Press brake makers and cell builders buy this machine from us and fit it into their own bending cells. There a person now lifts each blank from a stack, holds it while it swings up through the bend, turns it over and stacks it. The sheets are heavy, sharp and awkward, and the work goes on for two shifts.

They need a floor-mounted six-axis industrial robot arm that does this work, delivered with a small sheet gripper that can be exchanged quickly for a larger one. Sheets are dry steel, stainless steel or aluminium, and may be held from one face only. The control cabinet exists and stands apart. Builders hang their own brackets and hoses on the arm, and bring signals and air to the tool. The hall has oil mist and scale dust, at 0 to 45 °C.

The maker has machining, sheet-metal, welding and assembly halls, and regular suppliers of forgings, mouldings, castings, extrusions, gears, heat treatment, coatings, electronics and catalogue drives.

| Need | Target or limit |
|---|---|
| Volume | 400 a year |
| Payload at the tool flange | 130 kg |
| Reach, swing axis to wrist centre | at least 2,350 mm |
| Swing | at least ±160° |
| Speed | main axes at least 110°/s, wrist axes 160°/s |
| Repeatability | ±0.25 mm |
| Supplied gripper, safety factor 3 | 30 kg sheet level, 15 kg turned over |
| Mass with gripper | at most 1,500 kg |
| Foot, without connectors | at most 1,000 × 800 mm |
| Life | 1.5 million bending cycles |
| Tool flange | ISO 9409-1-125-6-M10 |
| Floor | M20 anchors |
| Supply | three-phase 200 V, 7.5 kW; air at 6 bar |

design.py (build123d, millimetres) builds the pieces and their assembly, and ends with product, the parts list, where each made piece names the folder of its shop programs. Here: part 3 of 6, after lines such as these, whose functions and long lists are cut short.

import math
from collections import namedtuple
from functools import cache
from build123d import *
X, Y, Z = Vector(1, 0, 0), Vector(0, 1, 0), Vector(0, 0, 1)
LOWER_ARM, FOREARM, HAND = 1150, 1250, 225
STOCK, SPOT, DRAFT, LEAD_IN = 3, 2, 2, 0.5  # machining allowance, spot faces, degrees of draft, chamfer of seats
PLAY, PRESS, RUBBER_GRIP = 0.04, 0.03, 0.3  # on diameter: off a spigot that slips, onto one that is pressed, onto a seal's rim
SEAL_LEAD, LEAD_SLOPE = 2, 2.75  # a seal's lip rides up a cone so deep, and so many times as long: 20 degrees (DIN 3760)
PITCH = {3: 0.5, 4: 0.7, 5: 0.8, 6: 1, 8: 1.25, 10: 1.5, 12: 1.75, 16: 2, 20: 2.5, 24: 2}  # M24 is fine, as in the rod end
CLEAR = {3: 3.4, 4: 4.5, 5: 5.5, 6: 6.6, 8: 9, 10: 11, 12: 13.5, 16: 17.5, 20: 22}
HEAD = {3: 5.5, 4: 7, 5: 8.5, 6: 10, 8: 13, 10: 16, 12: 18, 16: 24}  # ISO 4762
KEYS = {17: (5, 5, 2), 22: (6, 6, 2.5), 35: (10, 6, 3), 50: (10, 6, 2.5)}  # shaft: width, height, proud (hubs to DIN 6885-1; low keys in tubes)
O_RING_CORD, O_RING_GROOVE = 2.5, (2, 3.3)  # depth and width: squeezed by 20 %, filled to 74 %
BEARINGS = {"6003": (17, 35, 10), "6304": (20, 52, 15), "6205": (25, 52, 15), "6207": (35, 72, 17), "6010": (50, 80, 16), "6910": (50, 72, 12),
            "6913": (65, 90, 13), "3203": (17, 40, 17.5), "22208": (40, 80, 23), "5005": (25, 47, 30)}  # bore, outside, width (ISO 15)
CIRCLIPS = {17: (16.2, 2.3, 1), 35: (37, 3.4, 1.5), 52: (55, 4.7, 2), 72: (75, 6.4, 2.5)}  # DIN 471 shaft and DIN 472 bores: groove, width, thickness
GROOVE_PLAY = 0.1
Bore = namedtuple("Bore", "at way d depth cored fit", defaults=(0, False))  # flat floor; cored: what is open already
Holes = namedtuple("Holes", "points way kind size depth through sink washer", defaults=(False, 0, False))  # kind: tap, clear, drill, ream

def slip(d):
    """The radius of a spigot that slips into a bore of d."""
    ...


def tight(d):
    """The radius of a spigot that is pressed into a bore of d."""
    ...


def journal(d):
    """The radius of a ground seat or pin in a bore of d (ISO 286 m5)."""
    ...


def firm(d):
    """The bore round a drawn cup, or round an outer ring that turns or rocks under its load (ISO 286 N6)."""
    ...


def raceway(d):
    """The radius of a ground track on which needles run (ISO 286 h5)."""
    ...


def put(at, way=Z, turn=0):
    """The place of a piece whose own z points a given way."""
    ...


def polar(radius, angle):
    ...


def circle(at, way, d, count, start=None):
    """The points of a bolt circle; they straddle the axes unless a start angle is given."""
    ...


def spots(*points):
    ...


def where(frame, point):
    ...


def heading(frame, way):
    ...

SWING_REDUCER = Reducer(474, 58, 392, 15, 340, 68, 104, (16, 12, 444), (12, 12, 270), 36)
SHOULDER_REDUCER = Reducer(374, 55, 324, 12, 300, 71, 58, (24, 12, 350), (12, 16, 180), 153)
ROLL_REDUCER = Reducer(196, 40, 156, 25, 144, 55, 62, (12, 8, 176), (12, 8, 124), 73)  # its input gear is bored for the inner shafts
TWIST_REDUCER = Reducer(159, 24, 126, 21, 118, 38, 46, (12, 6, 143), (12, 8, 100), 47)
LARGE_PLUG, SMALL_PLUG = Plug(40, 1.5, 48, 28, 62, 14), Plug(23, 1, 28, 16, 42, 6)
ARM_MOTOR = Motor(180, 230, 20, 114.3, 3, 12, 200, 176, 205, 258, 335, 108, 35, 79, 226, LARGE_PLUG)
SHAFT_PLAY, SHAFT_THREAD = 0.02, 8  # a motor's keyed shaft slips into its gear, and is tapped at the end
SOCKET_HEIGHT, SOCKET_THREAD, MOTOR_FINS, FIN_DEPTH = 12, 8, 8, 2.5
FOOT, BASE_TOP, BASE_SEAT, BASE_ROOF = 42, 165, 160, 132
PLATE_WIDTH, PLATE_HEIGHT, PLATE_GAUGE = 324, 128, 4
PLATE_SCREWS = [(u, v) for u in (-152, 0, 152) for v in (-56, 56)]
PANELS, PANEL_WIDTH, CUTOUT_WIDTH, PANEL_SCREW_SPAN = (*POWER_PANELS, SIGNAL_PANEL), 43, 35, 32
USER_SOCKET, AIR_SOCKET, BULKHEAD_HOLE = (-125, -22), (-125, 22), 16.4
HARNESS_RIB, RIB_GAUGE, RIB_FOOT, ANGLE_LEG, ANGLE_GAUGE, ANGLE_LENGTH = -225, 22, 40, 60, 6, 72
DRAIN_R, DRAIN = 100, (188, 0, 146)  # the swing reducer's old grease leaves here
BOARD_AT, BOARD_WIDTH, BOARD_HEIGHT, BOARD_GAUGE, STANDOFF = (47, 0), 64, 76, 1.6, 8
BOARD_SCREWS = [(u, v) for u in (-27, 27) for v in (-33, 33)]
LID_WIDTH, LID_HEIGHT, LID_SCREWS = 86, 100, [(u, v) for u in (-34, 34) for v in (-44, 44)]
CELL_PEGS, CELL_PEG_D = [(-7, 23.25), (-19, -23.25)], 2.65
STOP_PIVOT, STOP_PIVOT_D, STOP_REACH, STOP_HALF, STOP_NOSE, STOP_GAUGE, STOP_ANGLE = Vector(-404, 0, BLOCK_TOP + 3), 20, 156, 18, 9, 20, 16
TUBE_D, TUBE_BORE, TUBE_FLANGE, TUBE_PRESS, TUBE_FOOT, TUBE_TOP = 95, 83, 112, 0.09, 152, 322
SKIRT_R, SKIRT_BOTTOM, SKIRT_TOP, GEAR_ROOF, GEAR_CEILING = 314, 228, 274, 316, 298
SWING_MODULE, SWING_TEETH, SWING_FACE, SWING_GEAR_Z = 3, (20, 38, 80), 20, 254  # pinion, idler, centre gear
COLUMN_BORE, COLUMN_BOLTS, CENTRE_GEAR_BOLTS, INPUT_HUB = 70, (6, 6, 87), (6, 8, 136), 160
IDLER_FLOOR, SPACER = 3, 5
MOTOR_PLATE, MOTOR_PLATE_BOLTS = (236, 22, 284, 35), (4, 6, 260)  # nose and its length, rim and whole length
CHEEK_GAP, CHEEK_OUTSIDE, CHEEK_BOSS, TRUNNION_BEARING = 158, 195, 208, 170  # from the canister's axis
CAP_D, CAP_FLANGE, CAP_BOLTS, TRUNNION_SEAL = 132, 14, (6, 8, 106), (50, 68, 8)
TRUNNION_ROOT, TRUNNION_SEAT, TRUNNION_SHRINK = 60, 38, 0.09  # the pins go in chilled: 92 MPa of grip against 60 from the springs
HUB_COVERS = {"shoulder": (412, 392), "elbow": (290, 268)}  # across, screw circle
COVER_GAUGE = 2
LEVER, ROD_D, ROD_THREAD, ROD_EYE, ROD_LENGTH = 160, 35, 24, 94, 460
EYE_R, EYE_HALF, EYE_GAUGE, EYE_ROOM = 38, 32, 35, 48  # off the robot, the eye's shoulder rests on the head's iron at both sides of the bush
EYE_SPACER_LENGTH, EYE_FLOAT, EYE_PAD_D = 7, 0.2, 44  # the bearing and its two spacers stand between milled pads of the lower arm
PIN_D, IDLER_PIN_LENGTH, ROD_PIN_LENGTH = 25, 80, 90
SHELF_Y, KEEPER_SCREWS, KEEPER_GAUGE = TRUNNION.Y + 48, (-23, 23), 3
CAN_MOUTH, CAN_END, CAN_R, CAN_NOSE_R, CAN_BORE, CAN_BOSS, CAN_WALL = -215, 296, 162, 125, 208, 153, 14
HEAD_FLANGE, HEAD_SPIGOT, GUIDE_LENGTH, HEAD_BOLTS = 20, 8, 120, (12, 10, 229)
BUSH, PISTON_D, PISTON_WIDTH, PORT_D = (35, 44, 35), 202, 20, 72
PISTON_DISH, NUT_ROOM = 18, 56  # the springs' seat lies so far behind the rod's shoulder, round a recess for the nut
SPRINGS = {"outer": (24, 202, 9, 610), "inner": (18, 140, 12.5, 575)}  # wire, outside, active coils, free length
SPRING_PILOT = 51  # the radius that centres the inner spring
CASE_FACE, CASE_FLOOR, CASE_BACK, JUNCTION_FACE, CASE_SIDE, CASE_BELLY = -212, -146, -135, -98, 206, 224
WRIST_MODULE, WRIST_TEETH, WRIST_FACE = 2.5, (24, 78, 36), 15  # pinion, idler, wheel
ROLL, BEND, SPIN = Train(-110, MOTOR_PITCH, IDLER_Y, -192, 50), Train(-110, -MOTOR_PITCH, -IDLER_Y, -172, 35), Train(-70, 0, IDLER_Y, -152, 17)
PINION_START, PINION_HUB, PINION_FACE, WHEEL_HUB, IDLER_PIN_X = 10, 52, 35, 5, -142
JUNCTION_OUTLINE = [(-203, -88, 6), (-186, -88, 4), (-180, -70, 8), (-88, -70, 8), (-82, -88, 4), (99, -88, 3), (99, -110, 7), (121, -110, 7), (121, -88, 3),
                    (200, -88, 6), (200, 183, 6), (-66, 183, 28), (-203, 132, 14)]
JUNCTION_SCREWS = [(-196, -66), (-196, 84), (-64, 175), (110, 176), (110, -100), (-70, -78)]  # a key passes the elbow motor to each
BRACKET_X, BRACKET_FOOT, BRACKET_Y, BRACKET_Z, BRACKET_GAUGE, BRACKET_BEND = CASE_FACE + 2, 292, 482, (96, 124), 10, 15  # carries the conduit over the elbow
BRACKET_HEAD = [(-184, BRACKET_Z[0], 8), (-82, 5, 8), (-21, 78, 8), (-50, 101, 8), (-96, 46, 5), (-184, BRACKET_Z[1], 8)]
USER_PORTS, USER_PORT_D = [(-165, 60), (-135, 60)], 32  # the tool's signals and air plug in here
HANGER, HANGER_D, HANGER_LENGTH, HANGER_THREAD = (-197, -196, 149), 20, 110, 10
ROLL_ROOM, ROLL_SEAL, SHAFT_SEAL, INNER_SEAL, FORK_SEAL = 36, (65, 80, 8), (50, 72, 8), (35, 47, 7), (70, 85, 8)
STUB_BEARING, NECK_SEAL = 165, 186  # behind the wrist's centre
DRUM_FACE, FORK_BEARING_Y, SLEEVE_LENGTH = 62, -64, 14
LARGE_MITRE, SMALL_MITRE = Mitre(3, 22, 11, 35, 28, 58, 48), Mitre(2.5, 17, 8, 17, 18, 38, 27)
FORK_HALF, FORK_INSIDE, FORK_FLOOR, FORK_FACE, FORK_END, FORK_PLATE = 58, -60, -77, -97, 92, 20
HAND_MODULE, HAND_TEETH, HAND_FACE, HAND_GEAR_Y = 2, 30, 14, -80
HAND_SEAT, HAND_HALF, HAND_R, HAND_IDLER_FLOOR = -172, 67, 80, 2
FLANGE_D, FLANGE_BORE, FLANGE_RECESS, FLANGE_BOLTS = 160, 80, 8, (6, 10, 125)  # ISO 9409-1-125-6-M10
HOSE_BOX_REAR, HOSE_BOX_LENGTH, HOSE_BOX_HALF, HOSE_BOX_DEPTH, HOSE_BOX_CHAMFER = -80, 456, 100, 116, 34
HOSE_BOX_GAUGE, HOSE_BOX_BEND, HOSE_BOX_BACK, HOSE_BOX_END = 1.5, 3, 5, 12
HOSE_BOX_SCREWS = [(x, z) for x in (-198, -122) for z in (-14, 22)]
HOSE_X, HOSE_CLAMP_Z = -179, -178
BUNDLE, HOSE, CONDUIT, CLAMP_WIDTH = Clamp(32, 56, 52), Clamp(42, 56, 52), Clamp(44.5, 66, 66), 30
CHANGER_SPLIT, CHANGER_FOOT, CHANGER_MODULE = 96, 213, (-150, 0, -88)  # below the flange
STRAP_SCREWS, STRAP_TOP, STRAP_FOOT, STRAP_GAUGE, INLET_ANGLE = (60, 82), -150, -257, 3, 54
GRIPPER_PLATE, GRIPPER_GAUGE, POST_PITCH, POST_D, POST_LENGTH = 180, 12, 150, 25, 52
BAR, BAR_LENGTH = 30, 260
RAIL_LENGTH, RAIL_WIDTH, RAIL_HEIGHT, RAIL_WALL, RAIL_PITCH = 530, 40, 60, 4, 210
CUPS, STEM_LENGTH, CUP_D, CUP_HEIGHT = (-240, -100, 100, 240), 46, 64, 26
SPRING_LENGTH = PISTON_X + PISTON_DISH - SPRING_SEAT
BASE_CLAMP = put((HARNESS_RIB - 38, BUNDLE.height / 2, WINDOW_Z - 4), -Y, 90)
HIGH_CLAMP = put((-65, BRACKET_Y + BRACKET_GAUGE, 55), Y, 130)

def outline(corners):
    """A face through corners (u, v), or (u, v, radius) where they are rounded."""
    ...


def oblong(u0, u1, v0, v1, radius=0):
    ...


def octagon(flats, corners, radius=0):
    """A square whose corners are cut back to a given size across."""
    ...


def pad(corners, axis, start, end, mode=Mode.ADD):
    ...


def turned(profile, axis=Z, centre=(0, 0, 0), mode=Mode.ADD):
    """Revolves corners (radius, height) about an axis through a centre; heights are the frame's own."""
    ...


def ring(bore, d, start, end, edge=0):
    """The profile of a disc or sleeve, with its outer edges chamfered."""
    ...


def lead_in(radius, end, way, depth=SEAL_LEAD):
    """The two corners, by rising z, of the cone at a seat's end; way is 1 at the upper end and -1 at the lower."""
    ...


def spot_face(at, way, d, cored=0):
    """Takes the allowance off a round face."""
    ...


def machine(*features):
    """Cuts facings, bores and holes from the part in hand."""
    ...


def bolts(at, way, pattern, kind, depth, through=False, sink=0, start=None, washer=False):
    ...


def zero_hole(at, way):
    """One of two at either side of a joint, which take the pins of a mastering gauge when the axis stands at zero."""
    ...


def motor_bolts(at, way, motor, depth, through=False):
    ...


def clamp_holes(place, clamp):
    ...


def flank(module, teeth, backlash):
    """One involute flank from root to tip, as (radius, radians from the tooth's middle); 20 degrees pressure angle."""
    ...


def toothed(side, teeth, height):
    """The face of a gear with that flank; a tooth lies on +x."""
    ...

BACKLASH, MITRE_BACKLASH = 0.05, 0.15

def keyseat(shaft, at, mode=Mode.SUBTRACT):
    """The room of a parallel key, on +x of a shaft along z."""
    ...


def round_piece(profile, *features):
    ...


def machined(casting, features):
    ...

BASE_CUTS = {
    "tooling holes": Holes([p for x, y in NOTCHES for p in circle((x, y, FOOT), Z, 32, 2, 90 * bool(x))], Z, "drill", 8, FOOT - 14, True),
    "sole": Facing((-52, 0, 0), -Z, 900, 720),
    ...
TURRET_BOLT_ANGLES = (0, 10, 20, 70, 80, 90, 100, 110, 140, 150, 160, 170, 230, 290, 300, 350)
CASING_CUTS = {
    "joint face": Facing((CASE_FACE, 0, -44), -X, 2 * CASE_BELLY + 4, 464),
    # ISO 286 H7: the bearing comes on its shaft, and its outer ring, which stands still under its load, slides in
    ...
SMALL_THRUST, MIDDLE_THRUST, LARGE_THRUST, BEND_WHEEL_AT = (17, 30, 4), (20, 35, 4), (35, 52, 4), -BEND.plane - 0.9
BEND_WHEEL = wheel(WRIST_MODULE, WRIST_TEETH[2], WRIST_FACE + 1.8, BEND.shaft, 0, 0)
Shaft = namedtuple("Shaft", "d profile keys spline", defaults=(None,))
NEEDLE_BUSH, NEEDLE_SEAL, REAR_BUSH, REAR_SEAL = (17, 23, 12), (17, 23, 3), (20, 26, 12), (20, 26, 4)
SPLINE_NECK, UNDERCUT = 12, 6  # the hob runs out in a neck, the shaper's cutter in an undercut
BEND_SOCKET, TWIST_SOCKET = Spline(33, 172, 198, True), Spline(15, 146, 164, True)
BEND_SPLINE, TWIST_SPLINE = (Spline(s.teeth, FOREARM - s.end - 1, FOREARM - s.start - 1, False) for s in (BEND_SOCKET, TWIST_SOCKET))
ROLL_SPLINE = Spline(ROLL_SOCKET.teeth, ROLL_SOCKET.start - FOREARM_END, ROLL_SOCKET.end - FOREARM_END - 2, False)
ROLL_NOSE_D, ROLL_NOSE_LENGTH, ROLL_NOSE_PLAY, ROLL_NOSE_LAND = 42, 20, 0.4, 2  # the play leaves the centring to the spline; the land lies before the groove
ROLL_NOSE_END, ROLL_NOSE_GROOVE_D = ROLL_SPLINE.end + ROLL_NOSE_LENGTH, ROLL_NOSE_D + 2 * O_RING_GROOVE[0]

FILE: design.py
def long_shaft(d, bore, start, seat, key, body, spline, lead, steps=()):
    """Has a tight seat for its wheel behind and a spline in front; from the spline's neck a cone, "lead" deep, rises to the body."""
    root, tip, neck = spline.teeth / 2 - 1.3, slip(spline.teeth + 2), spline.start - SPLINE_NECK
    profile = [(bore / 2, start), *lead_in(journal(d), start, -1, LEAD_IN), (journal(d), start + seat), *(steps or [(body / 2, start + seat)]), *lead_in(body / 2, neck, 1, lead),
               (root, neck), (root, spline.start), (tip, spline.start), (tip, spline.end - 1.5), (tip - 1.5, spline.end), (bore / 2, spline.end)]
    return Shaft(d, profile, (start + key,), spline)


ROLL_TUBE_BORE, BEND_TUBE_BORE, NEEDLE_SEAT = 38, 25, BEND_WHEEL_AT + REAR_BUSH[2] + REAR_SEAL[2]
ROLL_TUBE = long_shaft(ROLL.shaft, ROLL_TUBE_BORE, -ROLL.plane, WRIST_FACE + WHEEL_HUB + BEARINGS["6010"][2], 10, ROLL.shaft, ROLL_SPLINE, SEAL_LEAD)
ROLL_TUBE.profile[-1:] = [(ROLL_NOSE_D / 2, ROLL_SPLINE.end), *lead_in(ROLL_NOSE_D / 2, ROLL_NOSE_END, 1, 1), (ROLL_TUBE_BORE / 2, ROLL_NOSE_END)]
BEND_TUBE = long_shaft(BEND.shaft, BEND_TUBE_BORE, BEND_WHEEL_AT, BEND_WHEEL.end, 9, BEND.shaft, BEND_SPLINE, 1)
REAR_BUSH_SEAT, STUB_BUSH_SEAT = firm(REAR_BUSH[1]) / 2, firm(NEEDLE_BUSH[1]) / 2
BEND_TUBE.profile[:1] = [(BEND_TUBE_BORE / 2, NEEDLE_SEAT), (REAR_BUSH_SEAT, NEEDLE_SEAT), (REAR_BUSH_SEAT, BEND_WHEEL_AT + LEAD_IN), (REAR_BUSH_SEAT + LEAD_IN, BEND_WHEEL_AT)]
# The twist shaft is thick enough to need no bearing half way: even with its ends taken as pinned it whirls at 3000 rpm, and it runs at 2350
TWIST_BODY, TWIST_START, TWIST_TRACK = 22.5, -SPIN.plane - WHEEL_HUB - BEARINGS["3203"][2], (WRIST_FACE - SPIN.plane, NEEDLE_SEAT + 3)
CUP_CLOSURE = 0.02  # the bend wheel's fit closes the rear needle bush, so its track is ground that much smaller
TWIST_TRACK_R = raceway(REAR_BUSH[0] - CUP_CLOSURE)
TWIST_SHAFT = long_shaft(SPIN.shaft, 0, TWIST_START, TWIST_TRACK[0] - TWIST_START, 28.5, TWIST_BODY, TWIST_SPLINE, 1, [
    *lead_in(TWIST_TRACK_R, TWIST_TRACK[0], -1, 0.8), (TWIST_TRACK_R, TWIST_TRACK[1]), (TWIST_BODY / 2, TWIST_TRACK[1] + 1)])
# The twist stub runs in the bend stub, between thrust bearings on its nose and on the floor of its socket
STUB_NOSE, STUB_FLOOR, STUB_COLLAR = SMALL_MITRE.back + SMALL_THRUST[2], 130, LARGE_MITRE.back + BEARINGS["6207"][2]
STUB_SEATS, CROSS_SEAT, CROSS_JOURNAL = (journal(LARGE_MITRE.bore), journal(BEARINGS["6910"][0])), journal(SMALL_MITRE.bore), journal(BEARINGS["6304"][0])


def undercut(socket):
    """The radius and the flanks of the groove behind a blind spline."""
    return socket.teeth / 2 + 1.5, socket.start, socket.start - UNDERCUT


def socket_bore(socket):
    r, (groove, *flanks) = socket.teeth / 2 - 1, undercut(socket)
    return [(r + 1, socket.end), (r, socket.end - 1), (r, flanks[0]), *[(groove, z) for z in flanks], (r, flanks[1])]


STUB_BORE, STUB_SHOULDERS = 21, (STUB_NOSE + NEEDLE_BUSH[2], STUB_FLOOR - NEEDLE_SEAL[2] - NEEDLE_BUSH[2])  # each needle bush stops on a shoulder
BEND_STUB = Shaft(LARGE_MITRE.bore, [
    (STUB_BUSH_SEAT + LEAD_IN, STUB_NOSE), (17, STUB_NOSE), (STUB_SEATS[0], STUB_NOSE + LEAD_IN), (STUB_SEATS[0], STUB_COLLAR), (21, STUB_COLLAR), (21, STUB_BEARING - 14),
    (28, STUB_BEARING - 7), (28, STUB_BEARING), (STUB_SEATS[1], STUB_BEARING), *lead_in(STUB_SEATS[1], BEND_SOCKET.end, 1),
    *socket_bore(BEND_SOCKET), (BEND_SOCKET.teeth / 2 - 1, STUB_FLOOR), (STUB_BUSH_SEAT + LEAD_IN, STUB_FLOOR), (STUB_BUSH_SEAT, STUB_FLOOR - LEAD_IN),
    (STUB_BUSH_SEAT, STUB_SHOULDERS[1]), *[(STUB_BORE / 2, z) for z in STUB_SHOULDERS[::-1]], (STUB_BUSH_SEAT, STUB_SHOULDERS[0]),
    (STUB_BUSH_SEAT, STUB_NOSE + LEAD_IN)], (STUB_NOSE + 8.5,), BEND_SOCKET)
TWIST_STUB = Shaft(SMALL_MITRE.bore, [
    (0, SMALL_MITRE.nose), *lead_in(CROSS_SEAT, SMALL_MITRE.nose, -1, 1), (CROSS_SEAT, SMALL_MITRE.back), (raceway(NEEDLE_BUSH[0]), SMALL_MITRE.back),
    (raceway(NEEDLE_BUSH[0]), STUB_FLOOR + SMALL_THRUST[2]), (14, STUB_FLOOR + SMALL_THRUST[2]), (14, TWIST_SOCKET.end),
    *socket_bore(TWIST_SOCKET), (0, TWIST_SOCKET.start - UNDERCUT)], (SMALL_MITRE.nose + 10,), TWIST_SOCKET)
CROSS_COLLAR = SMALL_MITRE.back + BEARINGS["6304"][2]
CROSS_SHAFT = Shaft(SMALL_MITRE.bore, [
    (0, SMALL_MITRE.nose), (8, SMALL_MITRE.nose), (CROSS_SEAT, SMALL_MITRE.nose + LEAD_IN), (CROSS_SEAT, SMALL_MITRE.back), (9.5, SMALL_MITRE.back),
    (CROSS_JOURNAL, SMALL_MITRE.back + LEAD_IN), (CROSS_JOURNAL, CROSS_COLLAR), (12.5, CROSS_COLLAR), (12.5, -HAND_GEAR_Y),
    (CROSS_SEAT, -HAND_GEAR_Y), (CROSS_SEAT, -FORK_FACE + 9.5), (8, -FORK_FACE + 10), (0, -FORK_FACE + 10)], (SMALL_MITRE.nose + 10, -HAND_GEAR_Y + 8.5))


def spline_face(spline):
    return toothed(flank(1, spline.teeth, 0 if spline.female else BACKLASH), spline.teeth, spline.start)


def keyed_shaft(shaft):
    spline = shaft.spline
    with BuildPart() as part:
        turned(shaft.profile)
        for at in shaft.keys:
            keyseat(shaft.d, at)
        if spline:
            teeth = spline_face(spline)
            waste = teeth if spline.female else Face(Wire.make_circle(shaft.d, Plane.XY.offset(spline.start))) - teeth
            extrude(waste.faces(), spline.end - spline.start, dir=Z, mode=Mode.SUBTRACT)
    return part.part


def make_roll_tube():
    return keyed_shaft(ROLL_TUBE)


def make_bend_tube():
    return keyed_shaft(BEND_TUBE)


def make_twist_shaft():
    return keyed_shaft(TWIST_SHAFT)


def make_bend_stub():
    return keyed_shaft(BEND_STUB)


def make_twist_stub():
    return keyed_shaft(TWIST_STUB)


def make_cross_shaft():
    return keyed_shaft(CROSS_SHAFT)


# ================================================================ turned pieces
TUBE_LENGTH, TUBE_RIM = TUBE_TOP - TUBE_FOOT, (TUBE_FLANGE + TUBE_PRESS) / 2
CABLE_TUBE = [(TUBE_BORE / 2 + 3, 0), (TUBE_RIM - 1, 0), (TUBE_RIM, 1), (TUBE_RIM, BASE_SEAT - TUBE_FOOT), (TUBE_D / 2, BASE_SEAT - TUBE_FOOT),
              (TUBE_D / 2, TUBE_LENGTH - 3), (TUBE_D / 2 - 1.5, TUBE_LENGTH), (TUBE_BORE / 2 + 2, TUBE_LENGTH), (TUBE_BORE / 2, TUBE_LENGTH - 3), (TUBE_BORE / 2, 3)]
SWING_IDLER_PIN = [(0, -5), (15.5, -5), (16, -4.5), (16, 0), (journal(PIN_D), 0), (journal(PIN_D), 14), (slip(PIN_D), 15), (slip(PIN_D), 40), (PIN_D / 2 - 1, 41), (0, 41)]
SWING_IDLER_PIN_THREAD = Holes(spots((0, 0, 41)), Z, "tap", 10, 20)
# The hand idler's pin stands on its collar in the housing, and its tip in the side cover; z = 0 is the foot of its bearing
HAND_PIN_GROOVE = (CIRCLIPS[17][0] / 2, BEARINGS["6003"][2], BEARINGS["6003"][2] + CIRCLIPS[17][2] + GROOVE_PLAY)
HAND_PIN_COLLAR, HAND_PIN_TIP = HAND_GEAR_Y - HAND_IDLER_FLOOR - FORK_FLOOR - 1, 16.98
HAND_IDLER_PIN = [(0, -21), (5.5, -21), (tight(12), -20), (tight(12), HAND_PIN_COLLAR), (10.5, HAND_PIN_COLLAR), (10.5, 0), (journal(17), 0), (journal(17), HAND_PIN_GROOVE[1]),
                  *[(HAND_PIN_GROOVE[0], z) for z in HAND_PIN_GROOVE[1:]], (HAND_PIN_TIP / 2, HAND_PIN_GROOVE[2]), (HAND_PIN_TIP / 2, 22), (7.5, 23), (0, 23)]
LONG_SPACER, SHORT_SPACER = ring(PIN_D + 0.2, 32, 0, 25, 0.3), ring(PIN_D + 0.2, 32, 0, SPACER, 0.3)
# The fork's seal runs on a hard, ground sleeve, which is pressed onto the wrist body behind the fork's bearing
SLEEVE_BORE, SLEEVE_TRACK = BEARINGS["6913"][0] - PRESS, FORK_SEAL[0] - PRESS
SEAL_SLEEVE = [(SLEEVE_BORE / 2 + LEAD_IN, 0), (SLEEVE_TRACK / 2, 0), *lead_in(SLEEVE_TRACK / 2, SLEEVE_LENGTH, 1, 0.6), (SLEEVE_BORE / 2, SLEEVE_LENGTH), (SLEEVE_BORE / 2, LEAD_IN)]
# One at each side of the rod's bearing: its body lies in the eye, and its nose meets the inner ring only
EYE_SPACER = [(PIN_D / 2 + 1.6, 0), (20, 0), (20.5, LEAD_IN), (20.5, EYE_SPACER_LENGTH - 1), (15.8, EYE_SPACER_LENGTH - 1), (15.8, EYE_SPACER_LENGTH),
              (PIN_D / 2 + 0.6, EYE_SPACER_LENGTH), (PIN_D / 2 + 0.1, EYE_SPACER_LENGTH - LEAD_IN), (PIN_D / 2 + 0.1, 1.5)]
MOTOR_SEAL, PLATE_GROOVE = (55, 72, 8), (MOTOR_PLATE[0] / 2 - O_RING_GROOVE[0], 13, 13 + O_RING_GROOVE[1])  # the groove's radius and flanks
MOTOR_PLATE_PROFILE = [
    (ARM_MOTOR.spigot / 2 + LEAD_IN, 0), (slip(MOTOR_PLATE[0]) - 1, 0), (slip(MOTOR_PLATE[0]), 1), (slip(MOTOR_PLATE[0]), PLATE_GROOVE[1]),
    *[(PLATE_GROOVE[0], z) for z in PLATE_GROOVE[1:]], (slip(MOTOR_PLATE[0]), PLATE_GROOVE[2]), (slip(MOTOR_PLATE[0]), MOTOR_PLATE[1]), (MOTOR_PLATE[2] / 2, MOTOR_PLATE[1]),
    (MOTOR_PLATE[2] / 2, MOTOR_PLATE[3]), (MOTOR_SEAL[1] / 2 + 1, MOTOR_PLATE[3]), (MOTOR_SEAL[1] / 2, MOTOR_PLATE[3] - 1), (MOTOR_SEAL[1] / 2, MOTOR_PLATE[3] - 10),
    (31, MOTOR_PLATE[3] - 10), (31, 5), (ARM_MOTOR.spigot / 2, 5), (ARM_MOTOR.spigot / 2, LEAD_IN)]

MOTOR_PLATE_CUTS = {
    "motor threads": motor_bolts((0, 0, 0), -Z, ARM_MOTOR, 18),
    "screw holes": bolts((0, 0, MOTOR_PLATE[3]), Z, MOTOR_PLATE_BOLTS, "clear", MOTOR_PLATE[3] - MOTOR_PLATE[1], sink=7),
    "grease ports": bolts((0, 0, MOTOR_PLATE[3]), Z, (2, 8, 208), "tap", MOTOR_PLATE[3], True),
}
TRUNNION_GRIP, TRUNNION_END = (TRUNNION_ROOT + TRUNNION_SHRINK) / 2, TRUNNION_BEARING - CAN_BOSS + BEARINGS["22208"][2]
TRUNNION_PIN = [(0, -TRUNNION_SEAT), (TRUNNION_ROOT / 2 - 1, -TRUNNION_SEAT), (TRUNNION_GRIP, 1 - TRUNNION_SEAT), (TRUNNION_GRIP, 1), (25, 1), (25, TRUNNION_BEARING - CAN_BOSS),
                (journal(40), TRUNNION_BEARING - CAN_BOSS), (journal(40), TRUNNION_END - 1), (19, TRUNNION_END), (0, TRUNNION_END)]
TRUNNION_PULLER = Holes([Z * TRUNNION_END], Z, "tap", 16, 26)
CAP_SPIGOT = CHEEK_BOSS - TRUNNION_BEARING - BEARINGS["22208"][2]
TRUNNION_CAP = [(0, -CAP_SPIGOT + 4), (34, -CAP_SPIGOT + 4), (34, -CAP_SPIGOT), (slip(80) - 1, -CAP_SPIGOT), (slip(80), -CAP_SPIGOT + 1), (slip(80), 0), (CAP_D / 2, 0),
                (CAP_D / 2, CAP_FLANGE - 2), (CAP_D / 2 - 2, CAP_FLANGE), (42, CAP_FLANGE), (42, CAP_FLANGE + 4), (41, CAP_FLANGE + 5),
                (28, CAP_FLANGE + 5), (28, CAP_FLANGE + 8), (27, CAP_FLANGE + 9), (0, CAP_FLANGE + 9)]
TRUNNION_CAP_CUTS = {"screw holes": bolts((0, 0, CAP_FLANGE), Z, CAP_BOLTS, "clear", CAP_FLANGE, sink=4),
                     "grease port": Holes(spots((0, 0, CAP_FLANGE + 9)), Z, "tap", 8, CAP_FLANGE + CAP_SPIGOT + 5, True)}
BALANCER_HEAD = [(BUSH[1] / 2, 0), (CAN_NOSE_R - 2, 0), (CAN_NOSE_R, 2), (CAN_NOSE_R, HEAD_FLANGE), (slip(CAN_BORE), HEAD_FLANGE),
                 (slip(CAN_BORE), HEAD_FLANGE + HEAD_SPIGOT - 1), (slip(CAN_BORE) - 1, HEAD_FLANGE + HEAD_SPIGOT), (SPRING_PILOT, HEAD_FLANGE + HEAD_SPIGOT), (SPRING_PILOT, 44),
                 (34, 58), (34, GUIDE_LENGTH - 2), (32, GUIDE_LENGTH), (BUSH[1] / 2 + LEAD_IN, GUIDE_LENGTH), (BUSH[1] / 2, GUIDE_LENGTH - LEAD_IN)]
BALANCER_HEAD_HOLES = bolts((0, 0, 0), -Z, HEAD_BOLTS, "clear", HEAD_FLANGE)
ROD_ENDS, PISTON_BORE = (34, 48), 26  # the lengths in the eye and through the piston
ROD_TIP, ROD_HEXAGON = ROD_LENGTH + ROD_ENDS[1], 12  # a key holds the rod here while nut and eye are tightened
ROD_SOCKET = (ROD_HEXAGON + 0.1, 10)  # across its flats, depth


def threaded_end(size, shoulder, tip):
    """From a shoulder to the tip: relief groove, thread and chamfer."""
    r, pitch, way = size / 2, PITCH[size], math.copysign(1, tip - shoulder)
    root, relief = r - 0.8 * pitch, shoulder + way * 2 * pitch
    return [(root, shoulder), (root, relief), (r, relief), (r, tip - way * (r - root)), (root, tip)]


BALANCER_ROD = [(0, -ROD_ENDS[0]), *threaded_end(ROD_THREAD, 0, -ROD_ENDS[0])[::-1], (slip(ROD_D) - 1, 0), (slip(ROD_D), 2), (slip(ROD_D), ROD_LENGTH),
                (tight(PISTON_BORE), ROD_LENGTH), (tight(PISTON_BORE), ROD_LENGTH + 15), (PISTON_BORE / 2 - LEAD_IN, ROD_LENGTH + 16),
                *threaded_end(ROD_THREAD, ROD_LENGTH + 16, ROD_TIP), (ROD_HEXAGON / 2, ROD_TIP), (ROD_HEXAGON / 2, ROD_TIP - 13), (0, ROD_TIP - 13)]
PISTON_BACK = PISTON_DISH + PISTON_WIDTH  # its rim slopes as the canister's crown does
PISTON = [(PISTON_BORE / 2, LEAD_IN), (PISTON_BORE / 2 + LEAD_IN, 0), (SPRING_PILOT - 3, 0), (SPRING_PILOT, 3), (SPRING_PILOT, PISTON_DISH), (PISTON_D / 2, PISTON_DISH),
          (PISTON_D / 2, PISTON_BACK - 6), (PISTON_D / 2 - 25, PISTON_BACK), (NUT_ROOM / 2 + LEAD_IN, PISTON_BACK), (NUT_ROOM / 2, PISTON_BACK - LEAD_IN),
          (NUT_ROOM / 2, PISTON_WIDTH), (PISTON_BORE / 2, PISTON_WIDTH)]
FLANGE_LENGTH = HAND + HAND_SEAT - TWIST_REDUCER.output
FLANGE_PILOT = slip(TWIST_REDUCER.hollow)
TOOL_FLANGE = [(0, FLANGE_RECESS), (FLANGE_BORE / 2, FLANGE_RECESS), (FLANGE_BORE / 2, 1), (FLANGE_BORE / 2 + 1, 0), (FLANGE_D / 2 - 1, 0), (FLANGE_D / 2, 1),
               (FLANGE_D / 2, FLANGE_LENGTH - 1), (FLANGE_D / 2 - 1, FLANGE_LENGTH), (FLANGE_PILOT, FLANGE_LENGTH), (FLANGE_PILOT, FLANGE_LENGTH + 5),
               (FLANGE_PILOT - 1, FLANGE_LENGTH + 6), (0, FLANGE_LENGTH + 6)]
TOOL_FLANGE_CUTS = {"tool threads": bolts((0, 0, 0), -Z, FLANGE_BOLTS, "tap", FLANGE_LENGTH, True),
                    "dowel hole": Holes(spots((FLANGE_BOLTS[2] / 2, 0, 0)), -Z, "ream", 10, FLANGE_LENGTH, True),
                    "screw holes": bolts((0, 0, 0), -Z, TWIST_REDUCER.carrier_bolts, "clear", FLANGE_LENGTH, sink=8.5),
                    "zero hole": zero_hole((-FLANGE_D / 2, 0, FLANGE_LENGTH / 2), -X)}
GRIPPER_POST = ring(CLEAR[8], POST_D, 0, POST_LENGTH, 0.5)
HOSE_HANGER = [(0, -16), *threaded_end(HANGER_THREAD, 0, -16)[::-1], (HANGER_D / 2, 0), (HANGER_D / 2, HANGER_LENGTH - 20), (6, HANGER_LENGTH - 16), (6, HANGER_LENGTH - 1),
               (5, HANGER_LENGTH), (0, HANGER_LENGTH)]
STEM_THREAD, STEM_END, STEM_TOP, STEM_BORE = 12, 12, 18, 6
CUP_STEM = [(STEM_BORE / 2, -STEM_LENGTH - STEM_END), *threaded_end(STEM_THREAD, -STEM_LENGTH, -STEM_LENGTH - STEM_END)[::-1], (12, -STEM_LENGTH), (12, 0),
            *threaded_end(STEM_THREAD, 0, STEM_TOP), (STEM_BORE / 2, STEM_TOP)]


def make_cable_tube():
    return round_piece(CABLE_TUBE)


def make_swing_idler_pin():
    return round_piece(SWING_IDLER_PIN, SWING_IDLER_PIN_THREAD)


def make_hand_idler_pin():
    return round_piece(HAND_IDLER_PIN)


def make_long_spacer():
    return round_piece(LONG_SPACER)


def make_short_spacer():
    return round_piece(SHORT_SPACER)


def make_seal_sleeve():
    return round_piece(SEAL_SLEEVE)


def make_eye_spacer():
    return round_piece(EYE_SPACER)


def make_motor_plate():
    return round_piece(MOTOR_PLATE_PROFILE, *MOTOR_PLATE_CUTS.values())


def make_trunnion_pin():
    return round_piece(TRUNNION_PIN, TRUNNION_PULLER)


def make_trunnion_cap():
    return round_piece(TRUNNION_CAP, *TRUNNION_CAP_CUTS.values())


def make_balancer_head():
    return round_piece(BALANCER_HEAD, BALANCER_HEAD_HOLES)


def make_balancer_rod():
    with BuildPart() as part:
        turned(BALANCER_ROD)
        pad(hexagon(ROD_SOCKET[0]), Z, ROD_TIP - ROD_SOCKET[1], ROD_TIP, Mode.SUBTRACT)
    return part.part


def make_piston():
    return round_piece(PISTON)


def coil_spring(wire, outside, *_):
    return round_piece(ring(outside - 2 * wire, outside, 0, SPRING_LENGTH))


def make_outer_spring():
    return coil_spring(*SPRINGS["outer"])


def make_inner_spring():
    return coil_spring(*SPRINGS["inner"])


def make_tool_flange():
    return round_piece(TOOL_FLANGE, *TOOL_FLANGE_CUTS.values())


def make_gripper_post():
    return round_piece(GRIPPER_POST)


def make_hose_hanger():
    return round_piece(HOSE_HANGER)


def make_cup_stem():
    return round_piece(CUP_STEM)


# ================================================================ sheet, plate and bar
def shifted(points, by):
    return [(u + by[0], v + by[1]) for u, v in points]


def flat_piece(face, gauge, holes, windows=()):
    """A plate on z = 0; holes are (diameter, centres)."""
    with BuildPart() as part:
        with BuildSketch():
            add(face)
            for d, centres in holes:
                with Locations(*centres):
                    Circle(d / 2, mode=Mode.SUBTRACT)
            for window in windows:
                add(outline(window), mode=Mode.SUBTRACT)
        extrude(amount=gauge, dir=Z)
    return part.part


def panel_screws(panel, height=0):
    return [Vector(u * PANEL_SCREW_SPAN / 2, v * panel.screws / 2, height) for u in (-1, 1) for v in (-1, 1)]


SOCKET_THREADS = Holes([where(panel.place, p) for panel in PANELS for p in panel_screws(panel)], -Z, "tap", 4, PLATE_GAUGE, True)
LID_THREADS = Holes(spots(*shifted(LID_SCREWS, BOARD_AT)), -Z, "tap", 4, PLATE_GAUGE, True)
STANDOFF_THREADS = Holes([Vector(u, v, PLATE_GAUGE) for u, v in BOARD_SCREWS], Z, "tap", 3, PLATE_GAUGE, True)


def make_connector_plate():
    windows = [[(*tuple(where(panel.place, corner))[:2], 2) for corner in oblong(-CUTOUT_WIDTH / 2, CUTOUT_WIDTH / 2, -panel.cutout / 2, panel.cutout / 2)] for panel in PANELS]
    (u, v), half_u, half_v = BOARD_AT, BOARD_WIDTH / 2 + 1, BOARD_HEIGHT / 2 + 1
    face = outline(oblong(-PLATE_WIDTH / 2, PLATE_WIDTH / 2, -PLATE_HEIGHT / 2, PLATE_HEIGHT / 2, 6))
    plate = flat_piece(face, PLATE_GAUGE, [(CLEAR[6], PLATE_SCREWS), (BULKHEAD_HOLE, [USER_SOCKET, AIR_SOCKET])], [*windows, oblong(u - half_u, u + half_u, v - half_v, v + half_v, 2)])
    return machined(plate, {"sockets": SOCKET_THREADS, "lid": LID_THREADS})


def make_battery_lid():
    """Carries the battery board, and brings it out through the connector plate when the cell is changed."""
    face = outline(oblong(-LID_WIDTH / 2, LID_WIDTH / 2, -LID_HEIGHT / 2, LID_HEIGHT / 2, 6))
    return machined(flat_piece(face, PLATE_GAUGE, [(CLEAR[4], LID_SCREWS)]), {"standoffs": STANDOFF_THREADS})


def make_pin_keeper():
    return flat_piece(outline(oblong(-9, 9, KEEPER_SCREWS[0] - 8, KEEPER_SCREWS[1] + 8, 6)), KEEPER_GAUGE, [(CLEAR[6], [(0, v) for v in KEEPER_SCREWS])])


def make_swivel_strap():
    face = outline(oblong(STRAP_SCREWS[0] - 8, STRAP_SCREWS[1] + 8, STRAP_FOOT - 8, STRAP_TOP + 8, 6))
    return flat_piece(face, STRAP_GAUGE, [(CLEAR[6], [(y, z) for y in STRAP_SCREWS for z in (STRAP_TOP, STRAP_FOOT)])])


def make_battery_board():
    return flat_piece(outline(oblong(-BOARD_WIDTH / 2, BOARD_WIDTH / 2, -BOARD_HEIGHT / 2, BOARD_HEIGHT / 2)), BOARD_GAUGE, [(3.2, BOARD_SCREWS), (CELL_PEG_D, CELL_PEGS)])


STOP_PIVOT_HOLE = Holes([Z * STOP_GAUGE], Z, "ream", STOP_PIVOT_D, STOP_GAUGE, True)


def make_stop_lever():
    half = [(-STOP_HALF - 4, STOP_HALF, STOP_HALF - 1), (108, STOP_HALF, 20), (STOP_REACH, STOP_NOSE, STOP_NOSE)]
    return machined(flat_piece(outline([(x, -y, r) for x, y, r in half] + half[::-1]), STOP_GAUGE, []), {"pivot": STOP_PIVOT_HOLE})


def eye_outline(end):
    half = [(-EYE_R, EYE_R, EYE_R - 1), (24, EYE_R, 40), (48, EYE_HALF, 40), (end, EYE_HALF, 0)]
    return outline([(x, -y, r) for x, y, r in half] + half[::-1])


EYE_CUTS = {"bearing seat": Bore((0, 0, EYE_GAUGE), Z, firm(BEARINGS["5005"][1]), (EYE_GAUGE + BEARINGS["5005"][2]) / 2, fit=True),
            "pin way": Bore((0, 0, (EYE_GAUGE - BEARINGS["5005"][2]) / 2), Z, 42, 3),
            "shoulder": spot_face((ROD_EYE, 0, EYE_GAUGE / 2), X, 80),
            "rod thread": Holes(spots((ROD_EYE, 0, EYE_GAUGE / 2)), X, "tap", ROD_THREAD, ROD_ENDS[0] + 4),
            "lock thread": Holes(spots((ROD_EYE - 20, EYE_HALF, EYE_GAUGE / 2)), Y, "tap", 8, EYE_HALF - ROD_THREAD / 2 + 1, True)}


def make_rod_eye():
    return machined(flat_piece(eye_outline(ROD_EYE + STOCK), EYE_GAUGE, []), EYE_CUTS)


ANGLE_CUTS = {"clamp threads": clamp_holes(BASE_CLAMP, BUNDLE)._replace(depth=ANGLE_GAUGE, through=True),
              "screw holes": Holes([p - X * ANGLE_GAUGE for p in BASE_CUTS["angle threads"].points], -X, "clear", 6, ANGLE_GAUGE)}
HARNESS_ANGLE = put((HARNESS_RIB, BUNDLE.height / 2, BASE_CLAMP.position.Z), Z, 90)
ANGLE_HOLES = [cut._replace(points=[where(HARNESS_ANGLE.inverse(), p) for p in cut.points], way=heading(HARNESS_ANGLE.inverse(), cut.way)) for cut in ANGLE_CUTS.values()]


def make_harness_angle():
    leg, t = ANGLE_LEG, ANGLE_GAUGE
    with BuildPart() as part:
        pad([(0, 0), (leg, 0), (leg, t), (t, t), (t, leg), (0, leg)], Z, -ANGLE_LENGTH / 2, ANGLE_LENGTH / 2)
        machine(*ANGLE_HOLES)
    return part.part


def hub_cover(d, screw_circle):
    return flat_piece(Face(Wire.make_circle(d / 2)), COVER_GAUGE, [(CLEAR[5], circle((0, 0, 0), Z, screw_circle, 6, 0))])


def make_shoulder_cover():
    return hub_cover(*HUB_COVERS["shoulder"])


def make_elbow_cover():
    return hub_cover(*HUB_COVERS["elbow"])


def make_junction_cover():
    return flat_piece(outline(JUNCTION_OUTLINE), COVER_GAUGE, [(CLEAR[5], JUNCTION_SCREWS)])


BRACKET_HOLES = Holes([p - X * BRACKET_GAUGE for p in CASING_CUTS["bracket threads"].points], -X, "clear", 6, BRACKET_GAUGE)
BRACKET_THREADS = clamp_holes(HIGH_CLAMP, CONDUIT)._replace(depth=BRACKET_GAUGE, through=True)


def make_conduit_bracket():
    x, y, t = BRACKET_X, BRACKET_Y, BRACKET_GAUGE
    with BuildPart() as part:
        pad([(x, BRACKET_FOOT), (x, y, BRACKET_BEND), (x + 20, y), (x + 20, y + t), (x - t, y + t, BRACKET_BEND + t), (x - t, BRACKET_FOOT)], Z, *BRACKET_Z)
        pad([(x + 20, z) for z in reversed(BRACKET_Z)] + BRACKET_HEAD, Y, y, y + t)
        machine(BRACKET_HOLES, BRACKET_THREADS)
    return part.part


HOSE_BOX_ENDS = (-HOSE_BOX_END / 2, -HOSE_BOX_LENGTH + HOSE_BOX_END / 2)  # the middle of each end block
HOSE_BOX_SCREW_Y, HOSE_BOX_BACK_SCREW_Z = -45, (-70, 70)
HOSE_OUTLET, HOSE_OUTLET_D = (HOSE_X - HOSE_BOX_REAR, CASE_SIDE + HOSE_BOX_BACK - CASE_BELLY - HOSE.height / 2), 50


def hose_box_section(inset):
    """The box across x, as (y, z), so far inside its skin."""
    h, d, r = HOSE_BOX_HALF - inset, HOSE_BOX_DEPTH - inset, HOSE_BOX_BEND + HOSE_BOX_GAUGE - inset
    c = HOSE_BOX_CHAMFER - inset * (2 - math.sqrt(2))
    return [(0, h), (c - d, h, r), (-d, h - c, r), (-d, c - h, r), (c - d, -h, r), (0, -h)]


def make_hose_box_shell():
    with BuildPart() as part:
        pad(hose_box_section(0) + hose_box_section(HOSE_BOX_GAUGE)[::-1], X, -HOSE_BOX_LENGTH, 0)
        for side in (-1, 1):
            machine(Holes([Vector(x, HOSE_BOX_SCREW_Y, side * HOSE_BOX_HALF) for x in HOSE_BOX_ENDS], Z * side, "clear", 5, HOSE_BOX_GAUGE))
        (x, y), r = HOSE_OUTLET, HOSE_OUTLET_D / 2  # an open slot, so that the shell goes on and off over the hose
        pad([(x - r, y - r, r - 1), (x + r, y - r, r - 1), (x + r, 1), (x - r, 1)], Z, -HOSE_BOX_HALF, HOSE_BOX_GAUGE - HOSE_BOX_HALF, Mode.SUBTRACT)
    return part.part


HOSE_BOX_END_CUTS = {
    "top thread": Holes(spots((HOSE_BOX_SCREW_Y, HOSE_BOX_HALF - HOSE_BOX_GAUGE, HOSE_BOX_END / 2)), Y, "tap", 5, 11),
    "bottom thread": Holes(spots((HOSE_BOX_SCREW_Y, HOSE_BOX_GAUGE - HOSE_BOX_HALF, HOSE_BOX_END / 2)), -Y, "tap", 5, 11),
    "back threads": Holes([Vector(0, z, HOSE_BOX_END / 2) for z in HOSE_BOX_BACK_SCREW_Z], X, "tap", 5, 13),
}


def make_hose_box_end():
    return machined(flat_piece(outline(hose_box_section(HOSE_BOX_GAUGE)), HOSE_BOX_END, []), HOSE_BOX_END_CUTS)


def make_hose_box_back():
    holes = [(CLEAR[6], HOSE_BOX_SCREWS), (BULKHEAD_HOLE, USER_PORTS), (CLEAR[5], [(HOSE_BOX_REAR + x, z) for x in HOSE_BOX_ENDS for z in HOSE_BOX_BACK_SCREW_Z])]
    return flat_piece(outline(oblong(HOSE_BOX_REAR - HOSE_BOX_LENGTH, HOSE_BOX_REAR, -HOSE_BOX_HALF, HOSE_BOX_HALF, 2)), HOSE_BOX_BACK, holes)


POSTS = [(u * POST_PITCH / 2, v * POST_PITCH / 2) for u in (-1, 1) for v in (-1, 1)]
CHANGER_BOLTS = (4, 10, 110)
PLATE_Z = -CHANGER_FOOT - GRIPPER_GAUGE  # undersides, below the flange
BAR_Z = PLATE_Z - POST_LENGTH - BAR
RAIL_Z = BAR_Z - RAIL_HEIGHT


def make_gripper_plate():
    half = GRIPPER_PLATE / 2
    return flat_piece(outline(oblong(-half, half, -half, half, 10)), GRIPPER_GAUGE, [(CLEAR[8], POSTS), (CLEAR[10], circle((0, 0, 0), Z, CHANGER_BOLTS[2], 4)), (70, [(0, 0)])])


BAR_CUTS = {"post threads": Holes([Vector(0, s * POST_PITCH / 2, BAR) for s in (-1, 1)], Z, "tap", 8, 19),
            "rail screw holes": Holes([Vector(0, s * RAIL_PITCH / 2, BAR) for s in (-1, 1)], Z, "clear", 6, BAR),
            **{f"{end} end thread": Holes(spots((0, s * BAR_LENGTH / 2, BAR / 2)), Y * s, "tap", 8, 12) for end, s in (("left", -1), ("right", 1))}}


def make_cross_bar():
    with BuildPart() as part:
        pad(oblong(-BAR / 2, BAR / 2, 0, BAR), Y, -BAR_LENGTH / 2, BAR_LENGTH / 2)
        machine(*BAR_CUTS.values())
    return part.part


RAIL_FLOOR = 18  # the threads for the bars end short of the vacuum
RAIL_SECTION = oblong(-RAIL_WIDTH / 2, RAIL_WIDTH / 2, 0, RAIL_HEIGHT, 2)
RAIL_ROOM = oblong(RAIL_WALL - RAIL_WIDTH / 2, RAIL_WIDTH / 2 - RAIL_WALL, RAIL_FLOOR, RAIL_HEIGHT - RAIL_FLOOR, 3)
RAIL_CUTS = {"bar threads": Holes([Vector(s * POST_PITCH / 2, 0, RAIL_HEIGHT) for s in (-1, 1)], Z, "tap", 6, 11.5),
             "vacuum port": Holes(spots((0, 0, RAIL_HEIGHT)), Z, "tap", 8, RAIL_FLOOR, True),
             "stem threads": Holes([Vector(x, 0, 0) for x in CUPS], -Z, "tap", STEM_THREAD, RAIL_FLOOR, True)}


def make_vacuum_rail():
    """A hollow profile that is also the manifold of its four cups."""
    with BuildPart() as part:
        pad(RAIL_SECTION, X, -RAIL_LENGTH / 2, RAIL_LENGTH / 2)
        pad(RAIL_ROOM, X, -RAIL_LENGTH / 2, RAIL_LENGTH / 2, Mode.SUBTRACT)
        machine(*RAIL_CUTS.values())
    return part.part


# ================================================================ bought units
# A motor's flange face is z = 0 and its shaft points to +z; its sockets point to +x.
def power_socket(motor):
    return Vector(motor.body / 2 + SOCKET_HEIGHT, 0, -motor.socket)


def encoder_socket(motor):
    return Vector(motor.cap / 2 + 14 + SOCKET_HEIGHT, 0, -motor.length + 22)


def motor_section(motor, inset=0):
    """Square, with a channel down each corner for the screw and its key."""
    a, floor, half = motor.body / 2 - inset, (motor.circle - HEAD[motor.bolt]) / 2 - 3, HEAD[motor.bolt] / 2 + 2
    u, v = (floor + half) * math.sqrt(0.5), (floor - half) * math.sqrt(0.5)
    corner = [(a, v - 6), (u, v), (v, u), (v - 6, a)]
    return [(*tuple(Vector(c).rotate(Axis.Z, 90 * k))[:2], 3) for k in range(4) for c in corner]


def motor_stator(motor):
    """The flange and end shield, and behind a seam the finned frame."""
    seam, fin = -1.6 * motor.plate, motor.body / 2 / MOTOR_FINS
    with BuildPart() as part:
        pad(octagon(motor.flange, motor.corners, 6), Z, -motor.plate, 0)
        for inset, start, end in ((0, seam, -motor.plate), (1, seam - 1.5, seam), (0, -motor.stack, seam - 1.5)):
            pad(motor_section(motor, inset), Z, start, end)
        with Locations(Z * (seam - motor.stack) / 2), PolarLocations(motor.body / 2, 4), GridLocations(0, fin, 1, MOTOR_FINS):
            Box(2 * FIN_DEPTH, fin / 2, motor.stack + seam - 12, mode=Mode.SUBTRACT)
        turned(ring(0, motor.spigot - PLAY, 0, motor.pilot))
        turned([(0, motor.pilot), (motor.shaft / 2 + 0.02, motor.pilot), (motor.shaft / 2 + 0.02, -motor.plate - 4), (0.27 * motor.body + 1, -motor.plate - 4),
                (0.27 * motor.body + 1, 14 - motor.stack), (motor.shaft / 2 + 0.02, 14 - motor.stack), (motor.shaft / 2 + 0.02, -motor.stack), (0, -motor.stack)], mode=Mode.SUBTRACT)
        machine(bolts((0, 0, 0), Z, (4, motor.bolt, motor.circle), "clear", motor.plate))
    return part.part


def shaft_thread(motor):
    return Holes([Z * motor.shaft_length], Z, "tap", SHAFT_THREAD, 19)


def motor_rotor(motor):
    """Shaft with its key, magnet rotor, brake disc and encoder disc."""
    r, core, disc, code = (motor.shaft - SHAFT_PLAY) / 2, 0.27 * motor.body, -motor.stack - 12, -motor.brake - 16
    width, _, proud = KEYS[motor.shaft]
    with BuildPart() as part:
        turned([(0, motor.shaft_length), (r - 1, motor.shaft_length), (r, motor.shaft_length - 1), (r, -motor.plate - 4.1), (core, -motor.plate - 4.1), (core, 14.1 - motor.stack),
                (r, 14.1 - motor.stack), (r, disc), (core, disc), (core, disc - 6), (r, disc - 6), (r, -motor.brake + 2), (5, -motor.brake + 2), (5, code), (28, code), (28, code - 2), (0, code - 2)])
        pad(oblong(-width / 2, width / 2, motor.shaft_length - 42, motor.shaft_length - 3, width / 2), X, r - 3, r + proud)
        machine(shaft_thread(motor))
    return part.part


def motor_brake(motor):
    r, socket = motor.body / 2 - 1, power_socket(motor)
    with BuildPart() as part:
        pad(motor_section(motor, 1), Z, -motor.brake + 26, -motor.stack)
        turned([(0, -motor.brake + 26), (r - 7, -motor.brake + 26), (r - 7, -motor.brake + 9, 3), (r - 20, -motor.brake + 8), (r - 22, -motor.brake, 3), (0, -motor.brake)])
        turned(ring(0, motor.shaft + 2, -motor.stack, -motor.brake), mode=Mode.SUBTRACT)
        turned(ring(0, 0.54 * motor.body + 4, -motor.stack - 11.7, -motor.stack - 18.3), mode=Mode.SUBTRACT)
        with Locations((0, 0, -motor.brake + 8)), PolarLocations(r - 14, 4, 45):  # tie bolts
            Cylinder(4.5, 10)
        half, top = motor.plug.d / 2 + 4, socket.X - SOCKET_HEIGHT + 3  # terminal box
        pad(oblong(-half, half, -motor.brake + 4, -motor.stack, 3), X, r - 14, top)
        pad(oblong(-half, half, -motor.brake + 4, max(socket.Z + half, -motor.stack), 3), X, r + 1, top)
        turned(ring(0, motor.plug.thread, r + 1, socket.X), X, socket)
    return part.part


def motor_encoder(motor):
    r, socket = motor.cap / 2, encoder_socket(motor)
    with BuildPart() as part:
        turned([(0, -motor.brake), (r + 2, -motor.brake), (r + 2, -motor.brake - 30), (r, -motor.brake - 32), (r - 1, -motor.length, 6), (0, -motor.length)])
        pad(oblong(-19, 19, socket.Z - 21, socket.Z + 18, 4), X, r - 20, socket.X - SOCKET_HEIGHT + 3)
        turned(ring(0, SMALL_PLUG.thread, r, socket.X), X, socket)
        with Locations(Z * -motor.length), PolarLocations(r - 12, 4, 45):  # the cap's screws
            Cylinder(3.5, 4)
        turned(ring(0, motor.cap - 14, -motor.brake, -motor.brake - 22), mode=Mode.SUBTRACT)  # over the code disc
        turned(ring(0, motor.cap - 14, -motor.brake - 24, -motor.length + 5), mode=Mode.SUBTRACT)  # behind its board
        turned(ring(0, 12, -motor.brake - 21, -motor.brake - 25), mode=Mode.SUBTRACT)
    return part.part


def main_bearing(reducer, gap):
    """The edge between carrier and case, from the input side to the output: the main bearing holds it both ways."""
    r = reducer.carrier / 2 - PLAY / 2 + gap
    return [(r, -reducer.spigot_length), (r, 0.2 * reducer.flange - gap), (r + 3, 0.2 * reducer.flange - gap), (r + 3, 0.5 * reducer.flange + gap), (r, 0.5 * reducer.flange + gap)]


def reducer_case_holes(reducer):
    if reducer is SWING_REDUCER:
        return Holes([polar(reducer.case_bolts[2] / 2, -a) for a in TURRET_BOLT_ANGLES], -Z, "tap", 12, 24)
    if reducer is SHOULDER_REDUCER:
        return bolts((0, 0, 0), -Z, reducer.case_bolts, "tap", 24)
    return bolts((0, 0, reducer.flange), Z, reducer.case_bolts, "clear", reducer.flange, sink=0 if reducer is ROLL_REDUCER else reducer.case_bolts[1] + 1)


def reducer_carrier_holes(reducer):
    if reducer is SWING_REDUCER:
        return bolts((0, 0, -reducer.spigot_length), -Z, reducer.carrier_bolts, "clear", reducer.output + reducer.spigot_length, sink=15)
    return bolts((0, 0, reducer.output), Z, reducer.carrier_bolts, "tap", 1.5 * reducer.carrier_bolts[1] + 6)


def reducer_case(reducer):
    r, spigot, middle = reducer.d / 2, slip(reducer.spigot), -reducer.spigot_length / 2
    with BuildPart() as part:
        turned([*main_bearing(reducer, 0.05), (reducer.carrier / 2 + 0.03, reducer.flange), (r - 1, reducer.flange), (r, reducer.flange - 1), (r, 0), (spigot, 0),
                (spigot, LEAD_IN - reducer.spigot_length), (spigot - LEAD_IN, -reducer.spigot_length)])
        turned(ring(reducer.spigot - 2 * O_RING_GROOVE[0], reducer.spigot + 1, middle - O_RING_GROOVE[1] / 2, middle + O_RING_GROOVE[1] / 2), mode=Mode.SUBTRACT)
        machine(reducer_case_holes(reducer))
    return part.part


def input_bearing(reducer, gap):
    """The edge between input and carrier, toward the output: the input's own bearing holds it both ways."""
    r = reducer.hollow / 2 - 0.05 + gap
    return [(r, 0.6 * reducer.flange - gap), (r + 2, 0.6 * reducer.flange - gap), (r + 2, 0.8 * reducer.flange + gap), (r, 0.8 * reducer.flange + gap)]


def reducer_carrier(reducer):
    r, hollow = slip(reducer.carrier), reducer.hollow / 2
    with BuildPart() as part:
        turned([*main_bearing(reducer, 0), (r, reducer.output - LEAD_IN), (r - LEAD_IN, reducer.output), (hollow, reducer.output), *input_bearing(reducer, 0.05)[::-1],
                (hollow, -reducer.spigot_length)])
        if reducer is SWING_REDUCER:
            turned(ring(0, INPUT_HUB + 0.1, -reducer.spigot_length, 25.1), mode=Mode.SUBTRACT)
            turned(ring(0, 12, -reducer.spigot_length, reducer.output), centre=(DRAIN_R, 0, 0), mode=Mode.SUBTRACT)
        machine(reducer_carrier_holes(reducer))
    return part.part


INPUT_MOUTH = 22  # from an arm motor's flange: the reducer's spigot has centred the input before its cone meets the seal
SWING_INPUT_THREADS = bolts((0, 0, SKIRT_BOTTOM - SWING_GEAR_Z), -Z, CENTRE_GEAR_BOLTS, "tap", 18)
